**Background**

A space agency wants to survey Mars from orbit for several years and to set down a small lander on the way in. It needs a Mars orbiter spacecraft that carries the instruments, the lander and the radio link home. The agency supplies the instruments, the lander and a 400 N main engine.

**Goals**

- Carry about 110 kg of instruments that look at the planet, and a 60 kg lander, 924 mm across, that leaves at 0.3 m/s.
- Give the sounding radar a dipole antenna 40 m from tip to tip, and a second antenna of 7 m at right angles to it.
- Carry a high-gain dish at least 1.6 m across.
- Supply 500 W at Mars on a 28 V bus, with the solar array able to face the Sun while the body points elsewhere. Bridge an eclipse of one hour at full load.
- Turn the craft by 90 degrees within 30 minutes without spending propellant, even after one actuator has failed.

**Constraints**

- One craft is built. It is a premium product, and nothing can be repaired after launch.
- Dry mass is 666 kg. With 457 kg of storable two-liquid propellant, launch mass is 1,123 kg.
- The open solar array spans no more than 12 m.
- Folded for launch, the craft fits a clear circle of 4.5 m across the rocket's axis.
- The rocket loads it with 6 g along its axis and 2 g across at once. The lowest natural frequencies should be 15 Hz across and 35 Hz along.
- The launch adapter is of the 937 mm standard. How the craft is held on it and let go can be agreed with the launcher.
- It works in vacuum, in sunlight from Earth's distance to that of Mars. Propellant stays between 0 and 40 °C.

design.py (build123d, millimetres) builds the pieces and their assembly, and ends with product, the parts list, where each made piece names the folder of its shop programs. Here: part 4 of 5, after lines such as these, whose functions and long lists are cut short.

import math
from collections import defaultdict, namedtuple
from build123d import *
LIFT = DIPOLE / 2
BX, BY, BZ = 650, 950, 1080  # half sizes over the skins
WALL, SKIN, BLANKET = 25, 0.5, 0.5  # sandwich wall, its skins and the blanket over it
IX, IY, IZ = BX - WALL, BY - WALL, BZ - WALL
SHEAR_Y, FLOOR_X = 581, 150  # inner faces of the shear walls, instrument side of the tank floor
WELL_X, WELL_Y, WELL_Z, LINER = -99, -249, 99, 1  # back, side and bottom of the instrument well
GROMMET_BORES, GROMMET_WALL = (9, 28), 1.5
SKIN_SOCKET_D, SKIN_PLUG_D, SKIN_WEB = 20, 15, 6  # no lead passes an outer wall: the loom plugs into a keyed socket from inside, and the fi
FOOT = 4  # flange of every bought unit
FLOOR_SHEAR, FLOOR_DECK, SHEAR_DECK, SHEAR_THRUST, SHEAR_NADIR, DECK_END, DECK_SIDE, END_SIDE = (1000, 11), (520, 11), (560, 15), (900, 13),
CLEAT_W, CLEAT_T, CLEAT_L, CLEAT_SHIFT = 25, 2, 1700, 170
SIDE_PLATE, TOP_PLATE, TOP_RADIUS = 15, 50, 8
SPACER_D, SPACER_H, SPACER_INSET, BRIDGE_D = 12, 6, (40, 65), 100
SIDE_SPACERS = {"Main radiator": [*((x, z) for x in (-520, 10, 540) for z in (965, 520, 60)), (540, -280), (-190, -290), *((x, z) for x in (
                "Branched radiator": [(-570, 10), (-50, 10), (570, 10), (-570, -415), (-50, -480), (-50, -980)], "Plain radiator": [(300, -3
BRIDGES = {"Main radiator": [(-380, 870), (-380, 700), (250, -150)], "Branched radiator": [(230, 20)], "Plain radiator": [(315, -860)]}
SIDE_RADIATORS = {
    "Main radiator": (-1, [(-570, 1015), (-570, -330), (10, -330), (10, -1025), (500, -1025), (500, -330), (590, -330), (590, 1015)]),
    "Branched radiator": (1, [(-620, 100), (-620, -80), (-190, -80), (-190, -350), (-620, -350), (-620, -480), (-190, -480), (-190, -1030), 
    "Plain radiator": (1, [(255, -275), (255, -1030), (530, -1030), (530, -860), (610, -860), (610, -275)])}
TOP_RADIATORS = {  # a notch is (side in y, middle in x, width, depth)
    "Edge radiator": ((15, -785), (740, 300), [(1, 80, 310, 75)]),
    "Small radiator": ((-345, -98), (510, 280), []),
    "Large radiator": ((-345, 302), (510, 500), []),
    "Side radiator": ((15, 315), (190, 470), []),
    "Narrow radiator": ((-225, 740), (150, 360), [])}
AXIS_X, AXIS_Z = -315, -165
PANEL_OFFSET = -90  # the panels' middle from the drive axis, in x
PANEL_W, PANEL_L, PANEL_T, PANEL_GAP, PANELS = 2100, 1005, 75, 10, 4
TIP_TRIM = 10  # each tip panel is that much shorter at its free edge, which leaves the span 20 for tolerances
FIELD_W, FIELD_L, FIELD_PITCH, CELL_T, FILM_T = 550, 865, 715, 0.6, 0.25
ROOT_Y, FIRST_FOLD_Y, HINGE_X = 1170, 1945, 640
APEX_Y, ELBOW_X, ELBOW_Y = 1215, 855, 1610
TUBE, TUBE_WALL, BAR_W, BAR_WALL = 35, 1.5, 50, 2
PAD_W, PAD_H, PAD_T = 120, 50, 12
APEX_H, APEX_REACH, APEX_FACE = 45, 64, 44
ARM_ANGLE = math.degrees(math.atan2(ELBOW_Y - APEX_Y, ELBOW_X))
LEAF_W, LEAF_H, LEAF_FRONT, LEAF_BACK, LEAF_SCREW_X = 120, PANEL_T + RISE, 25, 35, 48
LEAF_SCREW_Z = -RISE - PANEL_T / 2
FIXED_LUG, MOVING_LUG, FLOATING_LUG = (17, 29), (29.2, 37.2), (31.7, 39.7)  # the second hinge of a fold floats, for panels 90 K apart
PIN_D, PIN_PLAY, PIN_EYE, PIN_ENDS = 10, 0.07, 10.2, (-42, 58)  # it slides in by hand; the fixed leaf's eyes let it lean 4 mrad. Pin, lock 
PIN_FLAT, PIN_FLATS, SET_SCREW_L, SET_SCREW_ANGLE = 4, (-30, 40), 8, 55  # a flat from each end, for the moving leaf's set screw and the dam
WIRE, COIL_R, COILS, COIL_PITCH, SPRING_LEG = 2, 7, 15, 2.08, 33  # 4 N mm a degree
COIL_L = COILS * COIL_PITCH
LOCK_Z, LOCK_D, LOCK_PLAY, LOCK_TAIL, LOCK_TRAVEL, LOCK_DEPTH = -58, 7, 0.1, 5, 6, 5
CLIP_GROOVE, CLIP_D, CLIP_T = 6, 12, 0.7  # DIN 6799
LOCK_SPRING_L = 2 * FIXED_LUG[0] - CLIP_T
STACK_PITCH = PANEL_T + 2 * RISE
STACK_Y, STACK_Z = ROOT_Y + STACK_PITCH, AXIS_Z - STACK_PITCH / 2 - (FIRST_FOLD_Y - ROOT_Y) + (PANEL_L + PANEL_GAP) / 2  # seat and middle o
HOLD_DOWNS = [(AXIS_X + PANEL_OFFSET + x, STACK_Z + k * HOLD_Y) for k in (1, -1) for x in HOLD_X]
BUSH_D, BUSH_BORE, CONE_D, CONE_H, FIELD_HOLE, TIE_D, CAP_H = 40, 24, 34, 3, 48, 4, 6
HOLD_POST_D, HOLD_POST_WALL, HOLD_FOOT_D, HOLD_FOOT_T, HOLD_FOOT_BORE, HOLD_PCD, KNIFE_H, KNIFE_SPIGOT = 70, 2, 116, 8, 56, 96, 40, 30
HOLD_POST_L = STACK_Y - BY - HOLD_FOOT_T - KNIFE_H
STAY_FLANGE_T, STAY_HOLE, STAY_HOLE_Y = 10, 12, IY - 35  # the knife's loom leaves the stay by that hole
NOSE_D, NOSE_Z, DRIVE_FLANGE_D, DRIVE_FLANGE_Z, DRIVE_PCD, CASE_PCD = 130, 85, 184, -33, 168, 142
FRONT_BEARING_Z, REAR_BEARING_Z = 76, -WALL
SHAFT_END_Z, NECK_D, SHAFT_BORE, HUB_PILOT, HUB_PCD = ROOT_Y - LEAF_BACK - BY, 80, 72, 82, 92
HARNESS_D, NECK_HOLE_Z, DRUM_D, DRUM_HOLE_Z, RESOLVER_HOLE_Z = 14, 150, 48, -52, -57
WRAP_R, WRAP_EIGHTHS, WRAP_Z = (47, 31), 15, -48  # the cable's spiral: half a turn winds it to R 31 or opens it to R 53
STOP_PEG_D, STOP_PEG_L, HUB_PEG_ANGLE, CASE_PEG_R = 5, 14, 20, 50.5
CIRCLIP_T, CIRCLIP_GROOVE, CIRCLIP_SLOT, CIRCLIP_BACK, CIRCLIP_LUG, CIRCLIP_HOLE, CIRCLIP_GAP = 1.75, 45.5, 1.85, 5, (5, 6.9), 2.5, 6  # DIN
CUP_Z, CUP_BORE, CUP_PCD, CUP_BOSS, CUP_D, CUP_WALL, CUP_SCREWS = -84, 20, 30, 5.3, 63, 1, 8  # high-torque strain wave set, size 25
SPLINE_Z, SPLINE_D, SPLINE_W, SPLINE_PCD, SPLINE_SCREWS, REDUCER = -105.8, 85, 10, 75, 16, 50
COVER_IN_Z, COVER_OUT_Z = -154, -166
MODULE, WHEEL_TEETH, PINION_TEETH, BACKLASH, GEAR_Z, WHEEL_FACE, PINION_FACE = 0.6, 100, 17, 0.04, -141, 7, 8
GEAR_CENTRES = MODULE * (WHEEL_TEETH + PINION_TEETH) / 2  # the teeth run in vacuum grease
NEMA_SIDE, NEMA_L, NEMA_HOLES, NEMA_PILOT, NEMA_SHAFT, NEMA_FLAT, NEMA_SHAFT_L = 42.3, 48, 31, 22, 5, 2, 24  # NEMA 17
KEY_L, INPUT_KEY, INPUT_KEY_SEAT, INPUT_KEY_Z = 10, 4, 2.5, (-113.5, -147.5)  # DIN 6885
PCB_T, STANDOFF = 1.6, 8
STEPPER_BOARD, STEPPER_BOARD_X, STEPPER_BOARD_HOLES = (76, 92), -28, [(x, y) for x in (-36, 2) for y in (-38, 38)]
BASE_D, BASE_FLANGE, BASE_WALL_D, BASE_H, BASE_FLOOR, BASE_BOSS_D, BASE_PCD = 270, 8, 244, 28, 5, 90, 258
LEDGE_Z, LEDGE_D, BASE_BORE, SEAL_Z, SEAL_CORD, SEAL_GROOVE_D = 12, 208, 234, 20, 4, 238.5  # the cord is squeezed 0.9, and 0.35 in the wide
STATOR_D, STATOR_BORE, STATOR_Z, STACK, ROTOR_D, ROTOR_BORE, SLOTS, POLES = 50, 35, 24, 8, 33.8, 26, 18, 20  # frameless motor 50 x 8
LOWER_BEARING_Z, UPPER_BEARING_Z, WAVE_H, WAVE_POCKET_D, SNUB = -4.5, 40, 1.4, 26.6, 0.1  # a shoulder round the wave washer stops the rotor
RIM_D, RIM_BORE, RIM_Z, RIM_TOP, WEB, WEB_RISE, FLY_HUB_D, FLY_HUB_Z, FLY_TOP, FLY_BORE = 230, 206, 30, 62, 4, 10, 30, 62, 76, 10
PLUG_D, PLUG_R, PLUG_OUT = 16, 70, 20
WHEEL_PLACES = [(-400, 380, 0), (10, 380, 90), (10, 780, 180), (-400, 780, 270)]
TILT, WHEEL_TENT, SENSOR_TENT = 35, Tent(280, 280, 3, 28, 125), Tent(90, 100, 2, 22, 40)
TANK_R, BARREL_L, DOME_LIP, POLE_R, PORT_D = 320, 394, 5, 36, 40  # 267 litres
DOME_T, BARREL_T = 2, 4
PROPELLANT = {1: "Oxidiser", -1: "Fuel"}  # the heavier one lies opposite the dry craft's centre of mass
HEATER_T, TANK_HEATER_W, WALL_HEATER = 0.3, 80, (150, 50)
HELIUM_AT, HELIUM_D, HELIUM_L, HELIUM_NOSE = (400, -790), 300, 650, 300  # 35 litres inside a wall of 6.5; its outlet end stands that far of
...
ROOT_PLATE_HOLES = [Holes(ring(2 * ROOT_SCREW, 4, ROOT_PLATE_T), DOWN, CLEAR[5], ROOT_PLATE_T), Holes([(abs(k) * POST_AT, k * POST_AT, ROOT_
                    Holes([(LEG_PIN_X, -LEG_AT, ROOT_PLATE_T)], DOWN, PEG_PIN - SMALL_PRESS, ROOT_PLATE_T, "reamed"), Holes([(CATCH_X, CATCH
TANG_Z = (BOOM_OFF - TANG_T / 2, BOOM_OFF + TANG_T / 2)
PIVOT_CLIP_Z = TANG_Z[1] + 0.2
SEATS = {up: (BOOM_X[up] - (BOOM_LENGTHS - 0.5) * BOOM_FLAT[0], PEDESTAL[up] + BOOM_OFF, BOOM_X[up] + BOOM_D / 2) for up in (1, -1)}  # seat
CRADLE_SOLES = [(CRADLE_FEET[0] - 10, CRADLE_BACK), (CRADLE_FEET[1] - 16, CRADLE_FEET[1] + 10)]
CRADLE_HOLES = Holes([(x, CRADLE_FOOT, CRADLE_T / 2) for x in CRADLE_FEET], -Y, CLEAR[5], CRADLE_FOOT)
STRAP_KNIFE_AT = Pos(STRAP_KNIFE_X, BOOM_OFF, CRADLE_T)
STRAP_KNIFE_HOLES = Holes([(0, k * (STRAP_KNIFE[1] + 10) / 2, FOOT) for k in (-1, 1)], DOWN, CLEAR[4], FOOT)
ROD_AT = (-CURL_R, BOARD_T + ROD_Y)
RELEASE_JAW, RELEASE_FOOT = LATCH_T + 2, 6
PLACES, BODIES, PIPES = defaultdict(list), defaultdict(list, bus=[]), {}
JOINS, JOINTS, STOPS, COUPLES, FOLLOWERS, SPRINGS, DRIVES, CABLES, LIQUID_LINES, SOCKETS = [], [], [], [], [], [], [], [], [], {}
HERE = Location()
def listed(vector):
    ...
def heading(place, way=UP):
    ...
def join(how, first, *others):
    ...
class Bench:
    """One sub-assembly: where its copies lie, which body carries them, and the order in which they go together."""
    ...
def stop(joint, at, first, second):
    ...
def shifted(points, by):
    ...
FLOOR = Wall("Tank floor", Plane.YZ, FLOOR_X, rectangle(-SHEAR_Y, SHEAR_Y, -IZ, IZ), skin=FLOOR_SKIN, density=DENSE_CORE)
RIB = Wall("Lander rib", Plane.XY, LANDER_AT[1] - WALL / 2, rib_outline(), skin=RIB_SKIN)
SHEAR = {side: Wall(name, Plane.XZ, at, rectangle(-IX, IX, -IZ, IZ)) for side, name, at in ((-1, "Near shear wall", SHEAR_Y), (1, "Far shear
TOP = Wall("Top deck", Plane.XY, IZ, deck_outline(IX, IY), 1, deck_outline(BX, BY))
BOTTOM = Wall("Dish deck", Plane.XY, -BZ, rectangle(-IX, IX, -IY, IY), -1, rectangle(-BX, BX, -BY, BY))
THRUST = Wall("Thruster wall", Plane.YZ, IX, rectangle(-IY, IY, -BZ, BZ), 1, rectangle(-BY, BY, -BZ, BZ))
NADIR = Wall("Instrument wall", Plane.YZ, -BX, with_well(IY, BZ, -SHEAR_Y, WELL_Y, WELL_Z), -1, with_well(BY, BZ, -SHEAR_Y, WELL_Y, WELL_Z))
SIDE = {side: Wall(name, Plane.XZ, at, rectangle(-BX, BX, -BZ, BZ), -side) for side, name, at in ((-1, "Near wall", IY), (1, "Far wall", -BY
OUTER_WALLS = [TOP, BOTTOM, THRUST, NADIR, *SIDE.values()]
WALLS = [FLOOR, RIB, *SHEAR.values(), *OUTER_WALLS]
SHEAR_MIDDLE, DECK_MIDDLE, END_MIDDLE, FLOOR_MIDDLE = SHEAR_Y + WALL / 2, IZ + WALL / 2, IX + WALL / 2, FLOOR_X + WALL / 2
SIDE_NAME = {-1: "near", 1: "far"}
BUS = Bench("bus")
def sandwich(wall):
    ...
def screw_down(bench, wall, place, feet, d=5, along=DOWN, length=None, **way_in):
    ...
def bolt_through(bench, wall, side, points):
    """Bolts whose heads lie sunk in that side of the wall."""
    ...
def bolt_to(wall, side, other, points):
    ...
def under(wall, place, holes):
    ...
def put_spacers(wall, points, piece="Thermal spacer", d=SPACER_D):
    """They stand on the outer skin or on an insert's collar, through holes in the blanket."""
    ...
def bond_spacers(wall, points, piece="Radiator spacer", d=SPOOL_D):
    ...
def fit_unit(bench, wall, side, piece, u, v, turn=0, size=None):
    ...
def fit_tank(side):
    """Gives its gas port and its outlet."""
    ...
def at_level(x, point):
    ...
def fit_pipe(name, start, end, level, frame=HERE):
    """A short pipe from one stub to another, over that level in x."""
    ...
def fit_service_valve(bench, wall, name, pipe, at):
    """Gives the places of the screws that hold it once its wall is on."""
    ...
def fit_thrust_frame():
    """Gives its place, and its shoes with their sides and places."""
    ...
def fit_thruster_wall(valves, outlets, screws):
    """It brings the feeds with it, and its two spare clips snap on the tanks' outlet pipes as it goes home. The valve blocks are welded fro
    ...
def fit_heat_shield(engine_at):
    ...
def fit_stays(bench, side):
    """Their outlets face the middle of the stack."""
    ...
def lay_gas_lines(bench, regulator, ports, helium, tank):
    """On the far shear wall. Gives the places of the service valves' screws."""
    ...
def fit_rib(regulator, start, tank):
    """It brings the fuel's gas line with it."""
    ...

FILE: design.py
def fit_core():
    """The tank floor with all that it carries, the thruster wall and the two shear walls. The pipework is welded and tested here, in the open."""
    BUS.take(sandwich(FLOOR))
    engine_at = FLOOR.face(*ENGINE_AT, 1)
    engine = BUS.put("Main engine", engine_at)
    bolt_through(BUS, FLOOR, -1, under(FLOOR, engine_at, ENGINE_THREADS))
    helium_at = FLOOR.face(*HELIUM_AT, -1)
    FLOOR.hole(*HELIUM_AT, HELIUM_D + 4)
    helium = BUS.put("Helium tank", helium_at, travel=HELIUM_L - HELIUM_NOSE + 10), helium_at * Pos(HELIUM_OUTLET)
    screw_down(BUS, FLOOR, helium_at, HELIUM_FEET)
    regulator, regulator_at = fit_unit(BUS, FLOOR, -1, "Pressure regulator", *REGULATOR_AT, 180, VALVE_BLOCK)
    gas = [(regulator_at * Pos(port)).position for port in REGULATOR_PORTS]
    valves = {side: fit_unit(BUS, FLOOR, 1, "Valve block", side * VALVE_Y, 0, 180 - 90 * side, VALVE_BLOCK) for side in (1, -1)}
    tanks = {side: fit_tank(side) for side in (1, -1)}
    for k, name in enumerate(INSTRUMENTS):
        socket = SOCKETS[fit_unit(BUS, FLOOR, -1, name, INSTRUMENT_Y, INSTRUMENT_Z + k * INSTRUMENT_PITCH, size=INSTRUMENT_BOX)[0]].position
        SHEAR[-1].openings.append(Pos(socket.X, socket.Z) * RectangleRounded(*PLUG_WINDOW, 8))

    outlets, screws = [], []
    for side, (valve, valve_at) in valves.items():
        half, fill = Rot(90 - 90 * side, 0, 0), valve_at * Pos(VALVE_PORTS["fill"])
        fit_pipe(f"{PROPELLANT[side]} engine pipe", (valve, valve_at * Pos(VALVE_PORTS["engine"])), (engine, engine_at * Pos(ENGINE_INLETS[side > 0])), ENGINE_X)
        outlets.append((fit_pipe("Tank outlet pipe", tanks[side][1], (valve, valve_at * Pos(VALVE_PORTS["tank"])), OUTLET_X, half), LIQUID_LINES[-1]))
        pipe = BUS.put("Fill pipe", fill)
        join("weld", valve, pipe)
        LIQUID_LINES.append([fill.position, fill.position + X * FILL_PIPE_L])
        screws += fit_service_valve(BUS, THRUST, f"{PROPELLANT[side]} fill valve", pipe, fill.position)
    frame, shoes = fit_thrust_frame()
    fit_heat_shield(engine_at)
    feeds = fit_thruster_wall(valves, outlets, [*under(THRUST, frame, LAUNCH_HOLES), *screws])

    for side, wall in SHEAR.items():
        wall.openings += [Pos(IX, k * THRUSTER_Z) * Rectangle(2 * (IX - FEED_X[1] + 20), 60) for k in (-1, 1)]
        bench = sandwich(wall)
        fit_stays(bench, side)
        if side > 0:
            screws = lay_gas_lines(bench, regulator, gas, helium, tanks[1][0])
        BUS.take(bench, Y * side, BY)
        bolt_to(wall, -side, FLOOR, [(FLOOR_MIDDLE, z) for z in spaced(*FLOOR_SHEAR)])
        bolt_to(THRUST, 1, wall, [(side * SHEAR_MIDDLE, z) for z in spaced(*SHEAR_THRUST)])
        for shoe, _, place in (shoe for shoe in shoes if shoe[1] == side):
            join("glue", shoe, wall.skins[side])
            bolt_through(BUS, wall, -side, under(wall, place, SHOE_THREADS))
        for other, face, corner, turn in ((FLOOR, side, (FLOOR_X, side * SHEAR_Y, side * CLEAT_SHIFT), 135 + 45 * side), (THRUST, -side, (IX, side * (SHEAR_Y + WALL), 0), 135 - 45 * side)):
            join("glue", BUS.put("Cleat", Location(corner, (0, 0, turn)), way=X + Y, travel=3, then=UP * side * 2 * IZ), wall.skins[face], other.skins[-1])
    fit_rib(regulator, gas[0], tanks[-1][0])
    return feeds, screws


# ---------------------------------------------------------------- Reaction wheels
def fit_wheel(number, u, v, turn):
    name, wall = f"wheel {number}", SHEAR[1]
    foot = wall.face(u, v, -1, turn)
    frame = foot * tent_seat(WHEEL_TENT)
    wheel, spindle, bell = Bench(f"{name} unit", frame), Bench(f"{name} spindle", frame, name), Bench(f"{name} motor", frame)
    base = wheel.put("Wheel base")
    join("glue", base, wheel.put("Sealed connector", Pos(0, PLUG_R, 0), way=DOWN))
    wheel.unit("Ball bearing outer ring", "Ball bearing inner ring", name, Pos(0, 0, LOWER_BEARING_Z))
    shaft, rotor = spindle.put("Wheel shaft"), spindle.put("Wheel rotor", way=DOWN, travel=50)
    join("glue", shaft, rotor)
    wheel.take(spindle)
    wheel.unit("Ball bearing outer ring", "Ball bearing inner ring", name, Pos(0, 0, UPPER_BEARING_Z))
    wheel.put("Wave washer", Pos(0, 0, WAVE_Z))
    housing, stator = bell.put("Motor bell"), bell.put("Wheel stator", way=DOWN)
    join("glue", housing, stator)
    wheel.take(bell, travel=80)
    wheel.screws(4, 12, BELL_HOLES[0].at)
    wheel.put("Board spacer", *[Pos(at) for at in BASE_HOLES[3].at])
    wheel.put("Wheel board", Pos(0, 0, LEDGE_Z + STANDOFF), travel=70)
    wheel.screws(3, 16, shifted(BASE_HOLES[3].at, UP * (STANDOFF + PCB_T)))
    wheel.put("Wheel spacer", body=name)
    wheel.put("Key 3x3x10", key_place(FLY_KEY_FLOOR, FLY_KEY_Z), travel=10, body=name)
    wheel.put("Flywheel", body=name, travel=50)
    wheel.put("End washer", Pos(0, 0, FLY_TOP), body=name)
    wheel.screws(4, 10, [(0, 0, FLY_TOP + 1)], body=name)
    wheel.put("Lid seal", travel=70)
    wheel.put("Wheel lid", travel=90)
    wheel.screws(3, 8, LID_HOLES.at)
    wheel.put("Wheel bracket", tent_seat(WHEEL_TENT).inverse(), way=heading(tent_seat(WHEEL_TENT), DOWN))
    wheel.screws(5, 10, [(x, y, -WHEEL_TENT.thickness) for x, y, _ in BASE_HOLES[0].at], UP)
    BUS.take(wheel, heading(tent_seat(WHEEL_TENT).inverse()))
    screw_down(BUS, wall, foot, tent_feet(WHEEL_TENT))
    wheel.joint(name, "hinge", "bus", HERE, UP)
    DRIVES.append({"joint": name, "by": [stator, rotor], "rated": 0.14, "peak": 0.25, "speed": 4300 * 6})
    return frame


# ---------------------------------------------------------------- Wings
def wing_frame(side):
    return Location((AXIS_X, 0, AXIS_Z), (0, 0, 90 - 90 * side))


def drive_frame(side):
    return wing_frame(side) * Location((0, BY, 0), (-90, 0, 0))

def build_drive(side):
    near, frame = SIDE_NAME[side], drive_frame(side)
    wing, gear, motor, floating = f"{near} wing", f"{near} reducer input", f"{near} stepper", f"{near} stop finger"
    drive, drum, case, box, cover = (Bench(f"{near} {part}", frame) for part in ("drive", "drive hub", "drive case", "gear case", "gear cover"))
    drive.put("Drive housing")
    drive.put("Output shaft", travel=120, body=wing)
    drive.unit("Thin bearing outer ring", "Thin bearing inner ring", wing, Pos(0, 0, FRONT_BEARING_Z), DOWN, 125)
    drive.put("Outer spacer", way=DOWN, travel=115)
    drive.put("Inner spacer", way=DOWN, travel=115, body=wing)
    drive.unit("Thin bearing outer ring", "Thin bearing inner ring", wing, Pos(0, 0, REAR_BEARING_Z), DOWN)
    hub, pegs = drum.put("Drive hub", body=wing), drum.put("Stop peg", *[Pos(at) * FLIP for at in HUB_PEGS], body=wing)
    join("press", hub, *pegs)
    finger = drum.put("Stop finger", Location((0, 0, FINGER_Z), (0, 0, FINGER_FLOAT / 2)), way=DOWN, travel=60, body=floating)
    join("snap", hub, drum.put("Shaft circlip", Pos(0, 0, GROOVE_Z - CIRCLIP_SLOT), way=DOWN, travel=60, body=wing))
    drive.take(drum, DOWN)
    drive.screws(4, 16, HUB_HOLES[0].at, UP, body=wing)
    join("glue", hub, drive.put("Resolver rotor", way=DOWN, body=wing))
    shell, peg = case.put("Drive case"), case.put("Stop peg", Pos(-CASE_PEG_R, 0, CASE_PEG_Z) * Rot(0, -90, 0))
    join("press", shell, peg)
    join("glue", shell, case.put("Resolver stator", travel=60))
    drive.take(case, DOWN, 70)
    drive.screws(4, 16, ring(CASE_PCD, 6, CASE_FLANGE_Z, 30), UP)
    flexspline = drive.put("Flexspline", way=DOWN, body=wing)
    drive.screws(6, 20, ring(CUP_PCD, CUP_SCREWS, CUP_Z - CUP_BOSS), UP, body=wing)
    drive.put("Circular spline", way=DOWN)

    box.put("Gear case")
    box.unit("Ball bearing outer ring", "Ball bearing inner ring", gear, Pos(0, 0, INPUT_BEARING_Z[0]), DOWN)
    box.put("Input shaft", way=DOWN, travel=60, body=gear)
    for floor, z, out in zip(INPUT_KEY_FLOORS, INPUT_KEY_Z, (UP, DOWN)):
        box.steps.append({"put": [box.copy("Key 4x4x10", key_place(floor, z), gear)], "path": [box.axis(HERE, Y * 6), box.axis(HERE, out * 30)]})
    generator = box.put("Wave generator", body=gear)
    box.put("End washer", Pos(0, 0, SPLINE_Z), body=gear)
    box.screws(4, 10, [(0, 0, SPLINE_Z + 1)], body=gear)
    drive.take(box, DOWN)
    drive.screws(4, 35, GEAR_CASE_HOLES[0].at, UP)
    wheel = drive.put("Spur wheel", way=DOWN, body=gear)

    cover.put("Gear cover")
    cover.unit("Ball bearing outer ring", "Ball bearing inner ring", gear, Pos(0, 0, INPUT_BEARING_Z[1]))
    motor_at = Pos(GEAR_CENTRES, 0, COVER_OUT_Z)
    stator, rotor = cover.unit("Stepper motor", "Stepper shaft", motor, motor_at, DOWN)
    cover.screws(3, 16, MOTOR_SCREWS)
    pinion = cover.put("Pinion", Pos(GEAR_CENTRES, 0, 0), body=motor)
    join("glue", rotor, pinion)
    drive.take(cover, DOWN)
    drive.screws(3, 16, COVER_HOLES[0].at, UP)
    drive.put("Board spacer", *[Pos(at) * FLIP for at in COVER_HOLES[3].at])
    drive.put("Stepper board", Pos(STEPPER_BOARD_X, 0, COVER_OUT_Z - STANDOFF) * FLIP, travel=50)
    drive.screws(3, 16, shifted(COVER_HOLES[3].at, DOWN * (STANDOFF + PCB_T)), UP)

    drive.joint(wing, "hinge", "bus", HERE, UP * side, range=[-180, 180])  # kept by the resolver, inside the hard stops
    drive.joint(floating, "hinge", wing, HERE, UP, range=[-FINGER_FLOAT, 0], holds_by="load")  # it swings freely, and on the ground falls on the lower peg
    for at, hub_peg in zip((-FINGER_FLOAT, 0), pegs):
        stop(floating, at, finger, hub_peg)
    FOLLOWERS.append({"joint": floating, "between": [finger, peg], "pushed": True})
    drive.joint(gear, "hinge", "bus", HERE, UP * side)
    drive.joint(motor, "hinge", "bus", motor_at, UP * side)
    COUPLES.append({"follows": gear, "drive": wing, "ratio": -REDUCER, "between": [generator, flexspline], "unit": True})
    COUPLES.append({"follows": motor, "drive": gear, "ratio": -WHEEL_TEETH / PINION_TEETH, "between": [pinion, wheel]})
    DRIVES.append({"joint": wing, "by": [stator, rotor], "rated": 50, "peak": 60, "speed": 1.5})  # 0.33 N m at the board's 1 A, 294 to 1, 64 % efficient
    return drive


def hinge_line(side, k):
    """The hinges of fold k, the one with the lock first. Fold 0 is the root; the axes lie under and over the wing in turn."""
    over = HERE if k % 2 else FLIP
    if k == 0:
        return [Pos(0, ROOT_Y, 0) * over * Pos(0, 0, -LEAF_SCREW_Z)]
    return [Pos(side * PANEL_OFFSET, FIRST_FOLD_Y + (k - 1) * (PANEL_L + PANEL_GAP), 0) * over * Pos(x, 0, -LEAF_SCREW_Z) for x in (HINGE_X, -HINGE_X)]


def fit_leaves(bench, pieces, side, hinges):
    names = [bench.put(piece, at, way=Y * -side) for piece, at in zip(pieces, hinges)]
    for at in hinges:
        bench.screws(6, 20, [(k * LEAF_SCREW_X, side * LEAF_FRONT, LEAF_SCREW_Z) for k in (-1, 1)], Y * side, at)
    return names


def fit_fixed_leaves(bench, hinges, outer):
    """With the fold's damper, whose rotor turns with the next link."""
    names = fit_leaves(bench, ["Fixed leaf"] * 2, -1, hinges)
    bench.unit("Damper case", "Damper rotor", outer, hinges[0], Y)
    bench.screws(4, 12, DAMPER_HOLE.at, DAMPER_HOLE.along, hinges[0])
    return names


WING_PLUG_PLACE = Pos(0, APEX_Y, -TUBE / 2) * Rot(0, 0, ARM_ANGLE) * Pos(WING_PLUG_AT, 0, 0) * FLIP


def build_yoke(side, name):
    yoke, bar_y = Bench(name, wing_frame(side), name), FIRST_FOLD_Y - LEAF_BACK - PAD_T - BAR_W / 2
    apex, arms, legs = yoke.put("Yoke apex", Pos(0, APEX_Y, 0)), [], []
    for half in (HERE, FLIP):
        arms.append(yoke.put("Yoke arm", half * Pos(0, APEX_Y, 0) * Rot(0, 0, ARM_ANGLE) * Pos(APEX_REACH, 0, 0), way=X))
        legs.append(yoke.put("Yoke leg", half * Pos(ELBOW_X, ELBOW_Y, 0) * Rot(0, 0, 90), way=X))
        join("weld", arms[-1], apex, legs[-1])
    bar = yoke.put("Yoke bar", Pos(-BAR_L / 2, bar_y, 0))
    join("weld", bar, *legs, *yoke.put("Hinge pad", *[Location((at.position.X, bar_y + BAR_W / 2, 0), (-90, 0, 0)) for at in hinge_line(side, 1)]))
    join("glue", arms[0], yoke.put("Wing plug", WING_PLUG_PLACE))
    return yoke


def panel_middle(side, k):
    return Pos(side * PANEL_OFFSET, FIRST_FOLD_Y + (k - 0.5) * (PANEL_L + PANEL_GAP), 0)


def build_panel(side, name, k):
    """The near wing's panels, but for the tip panel, and its middle fields are the far wing's, turned round."""
    panel, kind = Bench(name, wing_frame(side), name), f"{SIDE_NAME[side].title()} tip panel" if k == PANELS else "Panel"
    turned_round = panel_middle(side, k) * Rot(0, 0, 90 - 90 * side)
    top, body = turned_round * Pos(0, 0, PANEL_T / 2), (panel_middle(side, k) * Pos(0, -TIP_TRIM / 2, 0) if k == PANELS else turned_round) * Pos(0, 0, PANEL_T / 2)
    face, core = panel.put(f"{kind} face", body), panel.put(f"{kind} core", body, way=DOWN, travel=PANEL_T + 5)
    blocks = panel.put("Bush block", *[top * Pos(x, y, -PANEL_T) for x, y in bush_places()], way=DOWN, travel=PANEL_T + 5)
    back = panel.put(f"{kind} back", body * Pos(0, 0, -PANEL_T), way=DOWN)
    join("glue", core, face, back)
    for piece, middle, skin, at in (("Solar cell field", "Middle cell field", face, top), ("Backing film", "Middle backing film", back, top * Pos(0, 0, -PANEL_T) * Rot(180, 0, 0))):
        join("glue", skin, panel.put(middle, at), *panel.put(piece, *[at * Pos(n * FIELD_PITCH, 0, 0) for n in (-1, 1)]))
    seats = [turned_round * Pos(x, y, 0) * (FLIP if k % 2 else HERE) * Pos(0, 0, -STACK_PITCH / 2) for x, y in bush_places()]
    bushes = [*panel.put("Strip bush", *seats[:2], travel=STACK_PITCH + 5), *panel.put("Field bush", *seats[2:], travel=STACK_PITCH + 5)]
    for block, bush in zip(blocks, bushes):
        join("glue", block, bush, core, face, back)
    for bush, seat in zip(bushes, seats * (k == PANELS)):
        join("glue", bush, panel.put("Tie cap", seat * Pos(0, 0, STACK_PITCH)))
    return panel


SPRING_TIPS = lambda hand: ((hand * COIL_R, -SPRING_LEG, 0), (hand * COIL_R, SPRING_LEG, COIL_L))
ALONG_X = Rot(0, 90, 0)


def wing_links(side):
    return [f"{SIDE_NAME[side]} {link}" for link in ("wing", "yoke", *(f"panel {k}" for k in range(1, PANELS + 1)))]


def stowed(side):
    return {link: 180 if k else 90 for k, link in enumerate(wing_links(side)[1:])}


def fit_wing(side):
    links = wing_links(side)
    root = Bench("root", wing_frame(side), links[0])
    root.steps = BUS.steps
    fixed = fit_fixed_leaves(root, hinge_line(side, 0), links[1])
    for k, (inner, outer) in enumerate(zip(links, links[1:])):
        hinges, link = hinge_line(side, k), build_panel(side, outer, k) if k else build_yoke(side, outer)
        moving = fit_leaves(link, ["Moving leaf" if k else "Root leaf", "Floating leaf"], 1, hinges)
        following = fit_fixed_leaves(link, hinge_line(side, k + 1), links[k + 2]) if k < PANELS else None
        root.body, lock = inner, f"{outer} lock"
        for at in hinges:
            seat = at * Pos(-COIL_L / 2, 0, 0) * ALONG_X
            root.spring(root.put("Hinge spring" if k else "Root spring", seat, way=Y), seat, inner, SPRING_TIPS(1)[0], outer, SPRING_TIPS(1)[1])
        root.take(link, Y)
        for at, lugs in zip(hinges, (MOVING_LUG, FLOATING_LUG)):
            root.put("Hinge pin", at * PIN_TURN * ALONG_X, way=DOWN, travel=PIN_ENDS[1] - PIN_ENDS[0] + 5, body=outer)
            root.put("Set screw M4x8, thread lock", at * PIN_TURN * Pos(-sum(lugs) / 2, 0, PIN_FLAT + SET_SCREW_L), travel=SET_SCREW_L + 4, body=outer)
        bolt = hinges[0] * Pos(0, 0, LOCK_Z) * ALONG_X
        seat = bolt * Pos(0, 0, -FIXED_LUG[0])
        root.spring(root.put("Lock spring", seat, way=X), seat, inner, (0, 0, 0), lock, (0, 0, LOCK_SPRING_L))
        rod = root.put("Lock rod", bolt, travel=65, body=lock)
        clip = root.put("Retaining clip", bolt * Pos(0, 0, FIXED_LUG[0] - CLIP_T) * Rot(0, 0, 180), way=-X, travel=30, body=lock)
        join("snap", rod, clip)
        root.joint(lock, "slide", inner, bolt, DOWN, range=[0, LOCK_TRAVEL])  # the leaf's ramp pushes it back as the wing opens, and a hand for stowing
        stop(lock, 0, clip, fixed[0])
        stop(lock, LOCK_TRAVEL, rod, fixed[0])
        first = dict.fromkeys(links[:k + 1:-1] if k else [], 180) | ({links[1]: 50} if k == 1 else {})  # the wing folds from its tip, and the stack passes the wall with the yoke half down
        after = {f"{link_} lock": LOCK_TRAVEL for link_ in [*first, outer]} | first
        root.joint(outer, "hinge", inner, hinges[0], X, range=[0, stowed(side)[outer]], after=after, holds_by=[rod, moving[0]])
        for at in (0, stowed(side)[outer]):
            stop(outer, at, moving[0], fixed[0])
        fixed = following


# ---------------------------------------------------------------- Radar
def dipole_foot(up):
    return SIDE[1].face(BOOM_X[up], up * PIVOT_Z, -1, 90 - 90 * up)


def fit_dipole(up):
    name, wall = f"{'upper' if up > 0 else 'lower'} dipole", SIDE[1]
    frame = dipole_foot(up) * Pos(0, 0, PEDESTAL[up])
    mount, boom, along = Bench(f"{name} mount", frame), Bench(f"{name} boom", frame, name), Pos(0, 0, BOOM_OFF) * Rot(-90, 0, 0)
    plate, pivot = mount.put("Root plate", HERE if up > 0 else Pos(0, 0, ROOT_PLATE_T) * FLIP), mount.put("Root pivot")
    posts = mount.put("Stop post", *[Pos(up * POST_AT, k * POST_AT, 0) for k in (1, -1)])
    catch, catch_at = f"{name} catch", Pos(up * CATCH_X, CATCH_Y, 0) * Rot(0, 0, 90 - (90 - CATCH_TURN) * up)
    body, pin = mount.unit("Catch body", "Catch pin", catch, catch_at)
    join("press", plate, pivot, *posts, body, mount.put("Spring peg", Pos(up * LEG_PIN_X, -LEG_AT, 0)))
    seat = Pos(0, 0, ROOT_PLATE_T + WIRE)
    mount.spring(mount.put("Hinge spring" if up > 0 else "Left-hand spring", seat, travel=60), seat, "bus", SPRING_TIPS(up)[0], name, SPRING_TIPS(up)[1])
    if PEDESTAL[up]:
        BUS.put("Root pedestal", dipole_foot(up))
    BUS.take(mount)
    screw_down(BUS, wall, frame, ROOT_PLATE_HOLES[0].at, length=80 if PEDESTAL[up] else None)
    wall.leave_bare(dipole_foot(up), Rectangle(ROOT_PLATE + 2, ROOT_PLATE + 2))
    root = boom.put("Root sleeve", along)
    join("press", root, boom.put("Spring peg", Pos(up * LEG_PIN_X, LEG_AT, TANG_Z[1] - PEG_PIN_L)))
    join("glue", boom.put("Dipole boom", along * Pos(0, 0, TAPER_TO), travel=SPIGOT_L + 10), root, boom.put("Feed terminal", along * Pos(0, 0, TAPER_TO), way=-Y))
    BUS.take(boom)
    mount.steps = BUS.steps
    join("snap", pivot, mount.put("Retaining clip", Pos(0, 0, PIVOT_CLIP_Z) * Rot(0, 0, 90), way=-X, travel=20))
    mount.joint(catch, "slide", "bus", catch_at, DOWN, range=[0, CATCH_TRAVEL], holds_by=[body, pin])  # the plunger's own spring holds it out
    for at in (0, CATCH_TRAVEL):
        stop(catch, at, pin, body)
    mount.joint(name, "hinge", "bus", HERE, UP * up, range=[0, BOOM_STOW], after={catch: CATCH_TRAVEL}, holds_by=[pin, root])
    for at, post in zip((0, BOOM_STOW), posts):
        stop(name, at, root, post)


def cradle_place(z):
    return Pos(0, BY, z - CRADLE_T / 2)


def fit_cradles():
    for k, z in enumerate(CRADLE_Z, 1):
        comb = Bench(f"cradle {k}", cradle_place(z))
        comb.put("Cradle")
        comb.put("Strap knife", STRAP_KNIFE_AT)
        comb.screws(4, 12, STRAP_KNIFE_HOLES.at, place=STRAP_KNIFE_AT)
        BUS.take(comb, Y)
        screw_down(BUS, SIDE[1], comb.frame, CRADLE_HOLES.at, along=CRADLE_HOLES.along)
        SIDE[1].bare += [flat(rectangle(x0 - 1, x1 + 1, z - CRADLE_T / 2 - 1, z + CRADLE_T / 2 + 1)) for x0, x1 in CRADLE_SOLES]


def build_boom_box():
    box, top = Bench("boom box", Pos(END_PROUD + 0.2 - BX, BOX_Y + BOX_W, 0) * Rot(0, 0, 180)), BOX_L / 2 + END_T
    back = box.put("Box back", Pos(-BOX_DEEP, 0, 0))
    walls = box.put("Box wall", HERE, Pos(0, LAYER + BOARD_T, 0), way=X)
    ends = [box.put("Box end", Pos(0, 0, -top), way=DOWN), box.put("Box end", Pos(0, 0, BOX_L / 2))]
    for board in (back, *ends):
        join("glue", board, *walls)
    join("glue", back, box.put("Monopole", Pos(BOARD_T - BOX_DEEP, BOX_W / 2, 0), way=X, travel=BOX_DEEP))
    (x, y), name, release = ROD_AT, "door", "door release"
    door, rod = box.put("Door", Pos(x, y, 0), way=X, body=name), box.put("Door rod", Pos(x, y, -top), travel=ROD_L, body=name)
    arm, jaw = box.put("Latch arm", Pos(x, y, top + 0.3), body=name), Pos(x - LATCH_L, y, top)
    join("glue", rod, door)
    join("press", arm, rod, box.put("Cross pin", Location((x, y - LATCH_W / 2, top + 0.3 + LATCH_T / 2), (-90, 0, 0)), travel=LATCH_W + 2, body=name))
    block, pin = box.unit("Release block", "Release pin", release, jaw)
    box.screws(4, 10, [(LATCH_L - back_, 0, RELEASE_FOOT) for back_ in RELEASE_SCREWS], place=jaw)
    box.joint(release, "slide", "bus", jaw, UP, range=[0, RELEASE_TRAVEL], holds_by=[block, pin])  # a shear pin inside holds it until it is fired, which it is once only
    stop(release, 0, pin, block)
    stop(release, RELEASE_TRAVEL, pin, block)
    box.joint(name, "hinge", "bus", Pos(x, y, 0), DOWN, range=[0, DOOR_OPEN], after={release: RELEASE_TRAVEL}, holds_by=[pin, arm])  # nothing but its folded tube pushes it open
    stop(name, 0, arm, block)
    stop(name, DOOR_OPEN, door, walls[0])
    opening = flat(rectangle(BOX_Y, BOX_Y + BOX_W, -top, top + RELEASE_JAW))
    NADIR.openings.append(opening)
    NADIR.bare.append(opening)
    return box, walls


# ---------------------------------------------------------------- Walls and what they carry
# Units: piece, u, v, turn. Every socket faces the trunk of the harness
SHEAR_UNITS = {-1: [("Interface unit", 250, -450, 180), ("Inertial unit", -380, -550, 0), ("Inertial unit", -380, 100, 0)], 1: [("Lander relay", 230, -450, 0)]}
SIDE_UNITS = {-1: [("Power control unit", 250, -150, 0), ("Power distribution unit", 250, 150, 0), ("Radio switch unit", 250, 450, 0), *(("Battery", 250, z, 0) for z in (-450, -690, -925)),
                   *(("Transponder", -380, z, 180) for z in (250, 480)), *(("Amplifier", -380, z, 180) for z in (700, 870)), ("Release driver", 250, 750, 0)],
              1: [*(("Computer", 230, z, 180) for z in (20, -325)), ("Radar electronics", 230, -880, 180), ("Memory", -400, -520, 0), ("Interface unit", -400, -930, 0), ("Release driver", 450, 330, 180)]}
WHEEL_FRAMES, KNIVES = [], []


def close_body(service_screws):
    """Decks and walls hang a hand's width off their seats while their looms are plugged in. The instrument wall goes on last."""
    for side, wall in SHEAR.items():
        for unit in SHEAR_UNITS[side]:
            fit_unit(BUS, wall, -side, *unit)
    WHEEL_FRAMES.extend(fit_wheel(k, *at) for k, at in enumerate(WHEEL_PLACES, 1))
    for deck in (TOP, BOTTOM):
        BUS.take(sandwich(deck), UP * deck.out)
        bolt_to(deck, deck.out, FLOOR, [(FLOOR_MIDDLE, y) for y in spaced(*FLOOR_DECK)])
        bolt_to(THRUST, 1, deck, [(y, deck.out * DECK_MIDDLE) for y in spaced(*DECK_END)])
        for side, wall in SHEAR.items():
            bolt_to(deck, deck.out, wall, [(x, side * SHEAR_MIDDLE) for x in spaced(*SHEAR_DECK)])

    for side, wall in SIDE.items():
        bench = sandwich(wall)
        for unit in SIDE_UNITS[side]:
            fit_unit(bench, wall, side, *unit)
        join("glue", wall.skins[side], bench.put("Wall heater", wall.face(AXIS_X, AXIS_Z + (DRIVE_FLANGE_D + WALL_HEATER[1]) / 2 + 10, side)))
        wall.hole(AXIS_X, AXIS_Z, NOSE_D + 0.5)
        wall.leave_bare(wall.face(AXIS_X, AXIS_Z, -side), Circle(NOSE_D / 2 + 1))
        bench.take(build_drive(side), DOWN, SHAFT_END_Z + 30)
        screw_down(bench, wall, drive_frame(side), HOUSING_HOLES[0].at, along=UP)
        BUS.take(bench, Y * side, 220)
        bolt_to(wall, -side, THRUST, [(END_MIDDLE, z) for z in spaced(*END_SIDE)])
        for deck in (TOP, BOTTOM):
            bolt_to(wall, -side, deck, [(x, deck.out * DECK_MIDDLE) for x in spaced(*DECK_SIDE)])

    nadir, (box, box_sides) = sandwich(NADIR), build_boom_box()
    nadir.take(box, -X)
    join("glue", NADIR.core, *box_sides)
    BUS.take(nadir, -X, BOX_DEEP + 10)
    for deck in (TOP, BOTTOM):
        bolt_to(NADIR, -1, deck, [(y, deck.out * DECK_MIDDLE) for y in spaced(*DECK_END) if deck is BOTTOM or not -SHEAR_Y < y < WELL_Y])
    for side, shear in SHEAR.items():
        bolt_to(NADIR, -1, shear, [(side * SHEAR_MIDDLE, z) for z in spaced(*SHEAR_NADIR)])
        bolt_to(SIDE[side], -side, NADIR, [(-END_MIDDLE, z) for z in spaced(*END_SIDE)])
    bolt_to(NADIR, -1, RIB, [(y, LANDER_AT[1]) for y in RIB_SCREWS_Y])
    bolt_through(BUS, NADIR, -1, service_screws)


def fit_blankets():
    """They hang on earthed tape, so that they peel off the bolts."""
    well = Pos(WELL_X, WELL_Y, WELL_Z)
    liner = BUS.put("Well liner", well, way=-X, travel=WELL_DEEP + 5)
    join("glue", liner, TOP.core, NADIR.core)
    for face, plane, way, behind in (("back", Plane.YZ.offset(-LINER - BLANKET), DOWN, liner), ("floor", Plane.XY.offset(LINER), -X, liner), ("side", Plane.XZ.offset(LINER), -X, liner),
                                     ("side", Plane.XZ.offset(WELL_WIDE - BLANKET), -X, SHEAR[-1].skins[-1])):
        join("glue", behind, BUS.put(f"Well {face} blanket", well * plane.location, way=way, travel=WELL_HIGH))
    for wall in OUTER_WALLS:
        join("glue", wall.skins[wall.out], BUS.put(f"{wall.name} blanket", wall.plane.location * Pos(0, 0, WALL if wall.out > 0 else -BLANKET), way=UP * wall.out, travel=SHAFT_END_Z + 10))

def fit_radiators():
    for name, (side, _) in SIDE_RADIATORS.items():
        wall, plate = SIDE[side], Bench(name.lower(), SIDE[side].plane.location)
        feet = [*bond_spacers(wall, SIDE_SPACERS[name]), *bond_spacers(wall, BRIDGES[name], "Heat bridge", BRIDGE_D)]
        core = plate.put(f"{name} core", Pos(0, 0, WALL + SPACER_H if side < 0 else SKIN - SIDE_PLATE))
        join("glue", core, plate.put(f"{name} face", Pos(0, 0, WALL + SIDE_PLATE - SKIN if side < 0 else -SIDE_PLATE), way=UP * -side), *feet)
        BUS.take(plate, UP * -side, SHAFT_END_Z + 5)
    for name, (at, size, _) in TOP_RADIATORS.items():
        feet = bond_spacers(TOP, [(at[0] + x, at[1] + y) for x, y, _ in corners(*(s / 2 - inset for s, inset in zip(size, SPACER_INSET)))])
        place = TOP.face(*at, 1) * Pos(0, 0, TOP_PLATE)
        join("glue", BUS.put(f"{name} core", place), BUS.put(f"{name} face", place, travel=TOP_PLATE + 5), *feet)


def fit_post(wall, at):
    """The knife is plugged in under the foot, whose screws go through the wall into the stay."""
    kind, place = f"{'Upper' if at[1] > STACK_Z else 'Lower'} hold-down", wall.face(*at, wall.out)
    post = Bench(f"{kind.lower()} {len(PLACES[f'{kind} post']) + 1}", place)
    foot, tube = post.put(f"{kind} foot"), post.put(f"{kind} post", Pos(0, 0, HOLD_FOOT_T))
    KNIVES.append(post.put("Thermal knife", Pos(0, 0, HOLD_FOOT_T + HOLD_POST_L)))
    join("weld", foot, tube)
    join("glue", tube, KNIVES[-1])
    for holes in post_holes(HOLD_POST_L):
        post.screws(4, 10, shifted(holes.at, UP * HOLD_FOOT_T), holes.along)
    BUS.take(post)
    wall.spools += [Vector(at) for at in under(wall, place, HOLD_FOOT_HOLES)]
    BUS.screws(6, 45, HOLD_FOOT_HOLES.at, place=place)
    wall.leave_bare(place, Circle(HOLD_FOOT_D / 2 + 1))


def fit_engine_cover():
    place = THRUST.face(*ENGINE_AT, 1) * Pos(0, 0, BLANKET)
    pads = [Rot(0, 0, 45 + 90 * k) * Pos((ENGINE_HOLE + ENGINE_COVER_D) / 4, 0, 0) for k in range(4)]
    join("glue", "Thruster wall blanket-1", *BUS.put("Hook pad", *[place * pad for pad in pads]))
    cover = Bench("engine cover", place * Pos(0, 0, COVER_PAD[2]), "engine cover")
    join("glue", cover.put("Engine cover", Pos(0, 0, COVER_PAD[2])), cover.put("Nozzle plug", Pos(0, 0, COVER_PAD[2]) * FLIP), *cover.put("Loop pad", *pads, way=DOWN))
    BUS.take(cover)
    cover.joint("engine cover", "slide", "bus", HERE, UP, range=[0, COVER_TRAVEL], loose=True)


def fit_lander():
    """The ejector stays on the craft. Its pin is drawn back by hand to seat the lander."""
    place, release = NADIR.face(*LANDER_AT, -1), "lander release"
    pin_at = place * EJECTOR_PIN_AT
    ejector, pin = BUS.copy("Lander ejector", place), BUS.copy("Ejector pin", pin_at, release)
    BUS.step([ejector, pin], BUS.axis(place), 40)
    screw_down(BUS, NADIR, place, EJECTOR_HOLES.at)
    NADIR.leave_bare(place, Circle(EJECTOR_FLANGE_D / 2 + 1))
    lander = BUS.put("Lander", place, travel=LANDER_H, body="lander")
    BUS.steps[-1]["aside"] = {pin: BUS.axis(pin_at, UP * EJECTOR_STROKE)}
    BUS.joint(release, "slide", "bus", pin_at, UP, range=[0, EJECTOR_STROKE], holds_by=[ejector, pin])  # a shear pin inside holds it until it is fired
    for at in (0, EJECTOR_STROKE):
        stop(release, at, pin, ejector)
    BUS.joint("lander", "slide", "bus", place, UP, range=[0, LANDER_TRAVEL], after={release: EJECTOR_STROKE}, holds_by=[pin, lander], comes_out=True)
    stop("lander", 0, lander, ejector)


def fit_outside(feeds):
    """Each fitting is plugged into its skin socket as it is put on."""
    for wall in SIDE.values():
        for at in HOLD_DOWNS:
            fit_post(wall, at)
    fit_cradles()
    fit_engine_cover()
    for at in UHF_AT:
        place = NADIR.face(*at, -1) * Pos(0, 0, SPACER_H)
        put_spacers(NADIR, under(NADIR, place, UHF_HOLES))
        BUS.put("Relay ground plane", place)
        BUS.put("Relay antenna", place * Pos(0, 0, UHF_DISC_T))
        screw_down(BUS, NADIR, place, shifted(UHF_HOLES.at, UP * (UHF_DISC_T + FOOT)), length=25)
    fit_lander()
    for (side, up), pipes in feeds.items():
        place = THRUST.face(side * THRUSTER_Y, up * THRUSTER_Z, 1, 90 - 90 * side)
        module = Bench(f"{'upper' if up > 0 else 'lower'} {SIDE_NAME[side]} thrusters", place)
        module.put("Thruster bracket")
        join("weld", module.put("Thruster pair", way=DOWN.rotate(Axis.Y, CANT), travel=THRUSTER_REACH), *pipes)
        module.screws(5, 10, shifted(THRUSTER_THREADS.at, UP * HAT_T))
        BUS.take(module)
        screw_down(BUS, THRUST, place, HAT_FEET)
        THRUST.hole(side * THRUSTER_Y, up * THRUSTER_Z, 50)
        THRUST.leave_bare(place, Rectangle(HAT_W + 2, HAT_SPAN + 2 * (HAT_T + HAT_FOOT) + 2))
    line = tent_line(SENSOR_TENT)
    for piece, bracket, places in (("Star camera", "Camera bracket", STAR_CAMERAS), ("Sun sensor", "Sun sensor bracket", SUN_SENSORS)):
        for k, (x, y, turn) in enumerate(places, 1):
            place = TOP.face(x, y, 1, turn)
            sensor = Bench(f"{piece.lower()} {k}", place)
            sensor.put(bracket)
            sensor.put(piece, tent_seat(SENSOR_TENT))
            sensor.screws(5, 10, shifted(SENSOR_THREADS.at, DOWN * SENSOR_TENT.thickness), UP, tent_seat(SENSOR_TENT))
            BUS.take(sensor)
            screw_down(BUS, TOP, place, tent_feet(SENSOR_TENT))
            TOP.leave_bare(place, flat(rectangle(line[0][0] - 1, line[-1][0] + 1, -SENSOR_TENT.width / 2 - 1, SENSOR_TENT.width / 2 + 1)))

    place = THRUST.face(*ION_AT, 1)
    BUS.step([BUS.copy("Ion analyser", place), BUS.copy("Ion inlet", place * Pos(-ION_BOX[0] / 2, 0, ION_BOX[2] / 2) * Rot(0, -90, 0))], BUS.axis(place), 40)
    screw_down(BUS, THRUST, place, unit_feet(ION_BOX))
    THRUST.leave_bare(place, Rectangle(ION_BOX[0] + 2, ION_BOX[1] + 2 * EAR + 2))
    for piece, wall, at, feet, shadow in (("Mast antenna", THRUST, MAST_AT, MAST_FEET, SlotOverall(90, MAST_D + 8)), ("Cup antenna", NADIR, CUP_AT, CUP_FEET, Circle(71))):
        place = wall.face(*at, wall.out)
        BUS.put(piece, place)
        screw_down(BUS, wall, place, feet)
        wall.leave_bare(place, shadow)
    fit_unit(BUS, NADIR, -1, "Neutral particle imager", *IMAGER_AT, 180)
    fit_unit(BUS, NADIR, -1, "Monitoring camera", *CAMERA_AT, 180)
    fit_unit(BUS, BOTTOM, -1, "Umbilical box", *UMBILICAL_AT)

    place = BOTTOM.face(*DISH_AT, -1) * Pos(0, 0, SPACER_H)
    put_spacers(BOTTOM, under(BOTTOM, place, DISH_HUB_HOLES[0]))
    BUS.put("Dish hub", place)
    screw_down(BUS, BOTTOM, place, DISH_HUB_HOLES[0].at, length=25)
    dish = Bench("dish", place * Pos(0, 0, DISH_HUB_H + DISH_T))
    shell = dish.put("Dish")
    for k in range(RIBS):
        join("glue", shell, dish.put("Dish rib", Rot(0, 0, 180 - RIB_START - k * 360 / RIBS) * Rot(90, 0, 0) * Pos(0, 0, -RIB_T / 2), way=-Y))
    front = Pos(0, 0, DISH_CORE + DISH_T)
    join("glue", dish.put("Dish core"), shell, dish.put("Dish", front))
    BUS.take(dish)
    BUS.put("Feed", dish.frame * front)
    BUS.screws(5, 30, ring(DISH_PCD, 6, FOOT), place=dish.frame * front)


FEEDS, SERVICE_BOLTS = fit_core()
close_body(SERVICE_BOLTS)
fit_blankets()
fit_radiators()
fit_outside(FEEDS)
for end in (1, -1):
    fit_dipole(end)
    fit_wing(end)


# ---------------------------------------------------------------- Harness
# Rails. Array: 50 V, 7 A a wing at Mars, 90 V when cold and open, 13 A when one wing feeds the craft alone; from the cell fields by a ribbon round each panel's edge, a flat cable over the folds, a plug on the yoke and a cable wrap in the drive to the power control unit.
# Batteries: 24 V, 20 A, to the same, and so is the umbilical box, by which the craft is fed, charged and armed on the ground.
# Bus: 28 V, 18 A, from there by two looms of AWG 16 to the distribution unit, whose current limiters feed the radios, instruments, computers, radar, wheels, both interface units and both release drivers.
# Every loom holds supply, return, a data pair and a screen, or is a coaxial line. Its plugs' contacts are put in after threading. Ties and the potting at the drives' holes are left off
# Wing steppers, 1 A a phase, and resolvers: the stepper board on each drive, fed with 28 V, 0.3 A and RS-485 by the interface unit of its side.
# Wheel motors, 5 A peak, with Hall and speed sensors: the board in each wheel, with RS-485 from the far interface unit and a 3 A limiter of its own in the distribution unit.
# That gives 0.25 N m to 2300 rpm and 0.14 N m at full speed; the computer keeps the four to 6 A together.
# Engine, thrusters, valves, star cameras, Sun sensors and inertial units: the interface units. Booms: the radar electronics.
# Thermal knives, 0.7 A each: the release driver of their side. The door's release and the lander's ejector, 5 A pulses: the far release driver.
# Heaters, each with a thermostat: 50 W on a tank and 15 W beside a drive, from the release drivers; 3 W along each feed and 1.5 W along each outlet, engine and fill pipe, through its valve block; 4 W in a thruster pair; 10 W in a battery.
# Each boom's lead is a coaxial line: its screen is earthed at the root sleeve, and its core goes on to the terminal of the tube's wires.
# The lander has its power and data through the ejector from the lander relay. Antennas: the lander relay, and the radio switch unit. Each transponder has a receive line and an S band line to it, and sends on X band through its amplifier.
# Earth: the inserts' collars are bonded to both skins with conductive adhesive, and every screw seats on bare metal. The flat cable's screen earths the panels through a bleed resistor.
# There is no stop button: the current limiters cut the drives, and arming plugs the releases.
# Separation switches: one to each release driver, whose firing circuits it keeps open on the rocket. The drivers report them to the computers, which only then open the valves and the wings.
USED_PINS, USED_LANES = defaultdict(int), defaultdict(list)


def draw_cable(d, points, finish):
    ways, through = [(b - a).normalized() for (_, a), (_, b) in zip(points, points[1:])], []
    for (body, at), before, after in zip(points, [ways[0], *ways], [*ways, ways[-1]]):
        reach = 3.2 * d * math.tan(math.radians(before.get_angle(after) / 2))
        through += [[body, listed(at + way * k * reach + UP * LIFT), listed(way)] for k, way in ((-1, before), (1, after))[:1 + (reach > 0.05)]]
    CABLES.append({"d": d, "finish": finish, "through": through})


def cable(d, course, frame=HERE, finish="white plastic"):
    """A course is a list of corners, each a point or (body, point); a body's name holds until the next. At an outer wall it is two cables, one to each side of a skin socket."""
    body, points = "bus", []
    for corner in course:
        body, at = corner if isinstance(corner, tuple) and isinstance(corner[0], str) else (body, corner)
        at = (frame * Pos(Vector(at))).position
        if not points or (at - points[-1][1]).length > 0.01:
            points.append((body, at))
    runs = [points[:1]]
    for (_, start), (body, end) in zip(points, points[1:]):
        for wall in WALLS:
            a, b = wall.local(start), wall.local(end)
            if (a.Z - WALL / 2) * (b.Z - WALL / 2) < 0:
                share = (WALL / 2 - a.Z) / (b.Z - a.Z)
                at, middle, web = a + (b - a) * share, start + (end - start) * share, (end - start).normalized() * SKIN_WEB / 2
                if flat(wall.outline).is_inside((at.X, at.Y)) and not any(cut.is_inside((at.X, at.Y)) for cut in wall.openings):
                    wall.crossings.append((Vector(at.X, at.Y), math.ceil(d + 4 + (WALL + d) * math.hypot(b.X - a.X, b.Y - a.Y) / abs(b.Z - a.Z))))
                    if wall.out:
                        runs[-1].append(("bus", middle - web))
                        runs.append([("bus", middle + web)])
        runs[-1].append((body, end))
    for run in runs:
        draw_cable(d, run, finish)


def fit_passages(wall):
    """An outer wall's sockets and an inner wall's grommets are bonded in with the skins. Cables that cross side by side share a grommet."""
    bundles, bench = [], Bench("passages", wall.plane.location)
    for at, wide in wall.crossings:
        beside = next((bundle for bundle in bundles if (bundle[0][0] - at).length < GROMMET_BORES[-1]), None)
        if beside:
            beside.append((at, wide))
        else:
            bundles.append([(at, wide)])
    bench.steps = wall.steps[:3]
    for bundle in bundles:
        middle = (bundle[0][0] + bundle[-1][0]) / 2
        bore = min(bore for bore in GROMMET_BORES if all(2 * (at - middle).length + wide <= bore for at, wide in bundle))
        piece, d = ("Skin socket", SKIN_SOCKET_D) if wall.out else (f"Grommet {bore}", bore + 2 * GROMMET_WALL)
        wall.hole(middle.X, middle.Y, d)
        wall.bare.append(Pos(middle) * Circle(d / 2))
        join("glue", wall.core, bench.put(piece, Pos(middle), travel=WALL + 2))
    wall.steps[:3] = bench.steps


def walk(start, *moves):
    """Corners from a point on; a move sets one coordinate, as ("y", 651)."""
    course = [Vector(start)]
    for axis, value in moves:
        course.append(Vector(*[value if a == axis else c for a, c in zip("xyz", course[-1])]))
    return course


def pin(unit):
    row, column = divmod(USED_PINS[unit], 2)
    USED_PINS[unit] += 1
    return (SOCKETS[unit] * Pos(0, (row + 1) // 2 * PIN_PITCH * (-1) ** row, (column - 0.5) * PIN_PITCH)).position


def from_hub(hub, course):
    """From a unit's socket along a free lane to the end of that course, and back along the course."""
    start, end = pin(hub), course[-1]
    side = 0 if start.Y * end.Y < 0 else int(math.copysign(1, end.Y))
    passes_stays = not side or any(min(start.Z, end.Z) - STAY_ROOM < z < max(start.Z, end.Z) + STAY_ROOM for _, z in HOLD_DOWNS)
    lanes = (LANE_X[side] + k * LANE + k // BUNDLE * BUNDLE_GAP * (not side) for k in range(LANES))
    x = min((x for x in lanes if x not in USED_LANES[side] and abs(x - end.X) > 3 * LANE), key=lambda x: (abs(x - HOLD_DOWNS[0][0]) < STAY_ROOM) == passes_stays)
    USED_LANES[side].append(x)
    crossing = [Vector(x, y, CROSS_Z) for y in (math.copysign(WALL_RUN - 30, start.Y), end.Y) if not side]
    return [start, at_level(x, start), *crossing, at_level(x, end), *course[::-1]]


def loom(hub, course, d=5):
    cable(d, from_hub(hub, course))


def foot_of(name, at=(0, 0, 0)):
    piece, number = name.rsplit("-", 1)
    return (PLACES[piece][int(number) - 1] * Pos(at)).position - UP * LIFT


def wire_panel(side, link, edge, trunk):
    """A two-core ribbon is soldered to the inner end of each cell field, and goes round the panel's edge to the flat cable behind."""
    middle, ends, lying, clear = side * PANEL_OFFSET, edge + (PANEL_L - FIELD_L - CELL_LEAD) / 2, (PANEL_T + CELL_LEAD) / 2, PANEL_T / 2 + 1.2
    x, back = middle + CELL_LEAD_X, ends - 20
    fields = [(link, (middle + n * FIELD_PITCH, ends, lying)) for n in (-1, 0, 1)]
    for pair in zip(fields, fields[1:]):
        cable(CELL_LEAD, pair, wing_frame(side), f"{GREY} plastic")
    cable(CELL_LEAD, [fields[-1], (x, ends, lying), (x, edge - 1.2, clear), (x, edge - 1.2, -clear), (x, back, -lying), (trunk + FLAT_CABLE, back, -lying)], wing_frame(side), f"{GREY} plastic")


def wire_wing(side):
    links, drive = wing_links(side), wing_frame(side).inverse() * drive_frame(side)
    inside = lambda *at: (drive * Pos(at)).position
    entry = (drive_frame(side) * Pos(0, CASE_D / 2 + 40, DRUM_HOLE_Z)).position
    course = [(wing_frame(side).inverse() * Pos(p)).position for p in from_hub("Power control unit-1", [entry])]
    spiral = [(Y * (WRAP_R[0] + (WRAP_R[1] - WRAP_R[0]) * k / WRAP_EIGHTHS)).rotate(Axis.Z, 45 * k) for k in range(WRAP_EIGHTHS + 1)]
    wrap = [inside(p.X, p.Y, WRAP_Z if k else DRUM_HOLE_Z) for k, p in enumerate(spiral)]
    course += [*wrap[:8], (links[0], wrap[8]), *wrap[9:], inside(0, WRAP_R[1] + 2, DRUM_HOLE_Z), inside(0, 0, DRUM_HOLE_Z), inside(0, 0, NECK_HOLE_Z), inside(0, NECK_D / 2 + 4, NECK_HOLE_Z)]
    under, below, bar_y = -TUBE / 2 - FLAT_CABLE, -PANEL_T / 2 - FLAT_CABLE, FIRST_FOLD_Y - LEAF_BACK - PAD_T - BAR_W / 2
    runs = [side * PANEL_OFFSET + x for x in FLAT_RUN_X]
    plug_ends = [(WING_PLUG_PLACE * Pos(k * WING_PLUG[0] / 2, 0, FLAT_CABLE)).position for k in (1, -1)]
    course += [*walk(course[-1], ("z", LEAF_SCREW_Z - 16), ("x", 75))[1:], (75, ROOT_Y, LEAF_SCREW_Z), (links[1], (140, ROOT_Y, LEAF_SCREW_Z)),
              (140, APEX_Y + 140 * math.tan(math.radians(ARM_ANGLE)), under), plug_ends[0]]
    cable(FLAT_CABLE, course, wing_frame(side), f"{GREY} plastic")
    course = [(links[1], plug_ends[1]), *walk((ELBOW_X, ELBOW_Y, under), ("y", bar_y), ("x", runs[0]))]
    for k in range(1, PANELS + 1):  # at each fold the cable twists along the hinge's axis
        y, axis_z = FIRST_FOLD_Y + (k - 1) * (PANEL_L + PANEL_GAP), -LEAF_SCREW_Z if k % 2 else below
        before, after = runs if k % 2 else runs[::-1]
        course += [(before, y, below if k > 1 else under), (before, y, axis_z), (links[k + 1], (after, y, axis_z)), (after, y, below)]
        wire_panel(side, links[k + 1], y + PANEL_GAP / 2, after)
    cable(FLAT_CABLE, [*course, (after, y + PANEL_L / 2, below), (after, y + PANEL_L / 2 + 30, -PANEL_T / 2)], wing_frame(side), f"{GREY} plastic")
    for x, y in bush_places(side):  # a cut tie is drawn back into its cap
        cable(TIE_D, [(links[-1], (x, y, STACK_PITCH / 2 - CONE_H)), (x, y, -STACK_PITCH / 2)], wing_frame(side) * panel_middle(side, PANELS), f"{GOLD} plastic")

    face = COVER_OUT_Z - STANDOFF - PCB_T
    plug = lambda name, high: [(*STEPPER_PLUGS[name], face - high), (*STEPPER_PLUGS[name], face)]
    loom(f"Interface unit-{1 if side < 0 else 2}", [(drive_frame(side) * Pos(p)).position for p in plug("bus", 45)[::-1]], 4)
    cable(3, [(GEAR_CENTRES, -NEMA_SIDE / 2, face - 34), (GEAR_CENTRES, -NEMA_SIDE, face - 34), (STEPPER_PLUGS["motor"][0], -NEMA_SIDE, face - 34), *plug("motor", 34)], drive_frame(side))
    cable(3, [(0, -40, RESOLVER_TOP), *walk((0, -50, RESOLVER_HOLE_Z), ("y", -76), ("z", face - 30)), *plug("resolver", 30)], drive_frame(side))


def wire_wheel(frame):
    foot, top = frame * tent_seat(WHEEL_TENT).inverse(), LEDGE_Z + STANDOFF + PCB_T
    for hub, off, d in (("Power distribution unit-1", -4, 4), ("Interface unit-2", 4, 3)):
        plug, below = ((frame * Pos(off, PLUG_R, -depth)).position for depth in (PLUG_OUT, PLUG_OUT + 30))
        loom(hub, [plug, below, *walk(below + heading(foot, Y) * (WHEEL_TENT.width / 2 + 20 - PLUG_R), ("y", WALL_RUN))], d)
    cable(3, [*walk((0, PLUG_R, BASE_FLOOR + 1), ("z", top + 14)), (*WHEEL_PADS["bus"], top + 14), (*WHEEL_PADS["bus"], top)], frame)
    phases = [(WHEEL_PADS["motor"][0], k * MOTOR_PIN_PITCH) for k in (-1, 0, 1)]
    for k, (x, y) in enumerate([*phases, WHEEL_PADS["hall"]]):
        cable(1.4, [*walk((21, 1.6 * (k - 1.5), STATOR_Z - 4), ("z", 15.5), ("x", 36)), (44, 0.6 * y, top + 12), (x, y, top + 12), (x, y, top)], frame)


def wire_dipole(up):
    """The lead turns with the boom on the pivot's axis, and lies along the sleeve to the terminal."""
    at = lambda x, y, z: (dipole_foot(up) * Pos(up * x, y, PEDESTAL[up] + z)).position
    (high, low), on_sleeve, on_tube = LEAD_HIGH, BOOM_OFF + SLEEVE_D / 2 + 1.6, BOOM_OFF + (BOOM_D + TERMINAL[2]) / 2
    inside = walk(at(LEAD_AT, 0, -PEDESTAL[up] - SOCKET_Z - 10), *[("z", -1010)] * (up < 0))
    cable(3, [*from_hub("Radar electronics-1", inside), at(LEAD_AT, 0, high), at(0, 0, high), (f"{'upper' if up > 0 else 'lower'} dipole", at(0, 0, low)), at(0, TANG_L / 2 - 5, low), at(0, TANG_L - 5, on_sleeve),
              at(0, TAPER_FROM, on_sleeve), at(0, TAPER_TO, on_tube), at(0, TAPER_TO + TERMINAL_AT - TERMINAL[1] / 2, on_tube)], finish=f"{GREY} plastic")


def wire_cradle(z):
    """With its two cut straps, which lie along its fingers."""
    (long, wide, tall), lying, half = STRAP_KNIFE, CRADLE_T + STRAP_T / 2, (CRADLE_SLOT + CRADLE_FINGER) / 2
    side = lambda k, y=0: (STRAP_KNIFE_AT * Pos(k * long / 2, y, tall / 2)).position
    loom("Release driver-2", walk((cradle_place(z) * Pos(side(-1, -wide / 4))).position, ("x", STRAP_SOCKET_X), ("y", WALL_RUN)), 2)
    for up, (_, level, mouth) in SEATS.items():
        start = side(up, wide / 4)
        cable(STRAP_T, [start, start + X * 14 * up, (start.X + 14 * up, level + half, lying), (mouth, level + half, lying)], cradle_place(z), f"{GOLD} plastic")

def wire_heaters():
    driver = lambda point: f"Release driver-{1 if point.Y < 0 else 2}"
    for name in KNIVES:
        start = foot_of(name, DOWN * KNIFE_SPIGOT)
        loom(driver(start), walk(start, ("y", math.copysign(STAY_HOLE_Y, start.Y)), ("z", start.Z + math.copysign(75, STACK_Z - start.Z))), 2)
    for k in (1, 2):
        start = foot_of(f"Wall heater-{k}", UP * HEATER_T)
        loom(driver(start), walk(start, ("y", math.copysign(WALL_RUN, start.Y))), 2)
        side, rim = 1 if k == 1 else -1, TANK_R + BARREL_T + HEATER_T
        start = foot_of(f"Tank heater-{k}", (-side * math.sqrt(rim ** 2 - 60 ** 2), 60, TANK_HEATER_W / 2))
        loom(driver(start), walk(start, ("y", side * WALL_RUN)), 2)
    for course in LIQUID_LINES:  # laid along the pipe and both its stubs under aluminium tape
        start, end = (b + (b - a).normalized() * STUB_L - X * HEATER_WIRE_OFF.X for a, b in (course[1::-1], course[-2:]))
        cable(1.5, shifted([start, *course[1:-1], end], HEATER_WIRE_OFF))
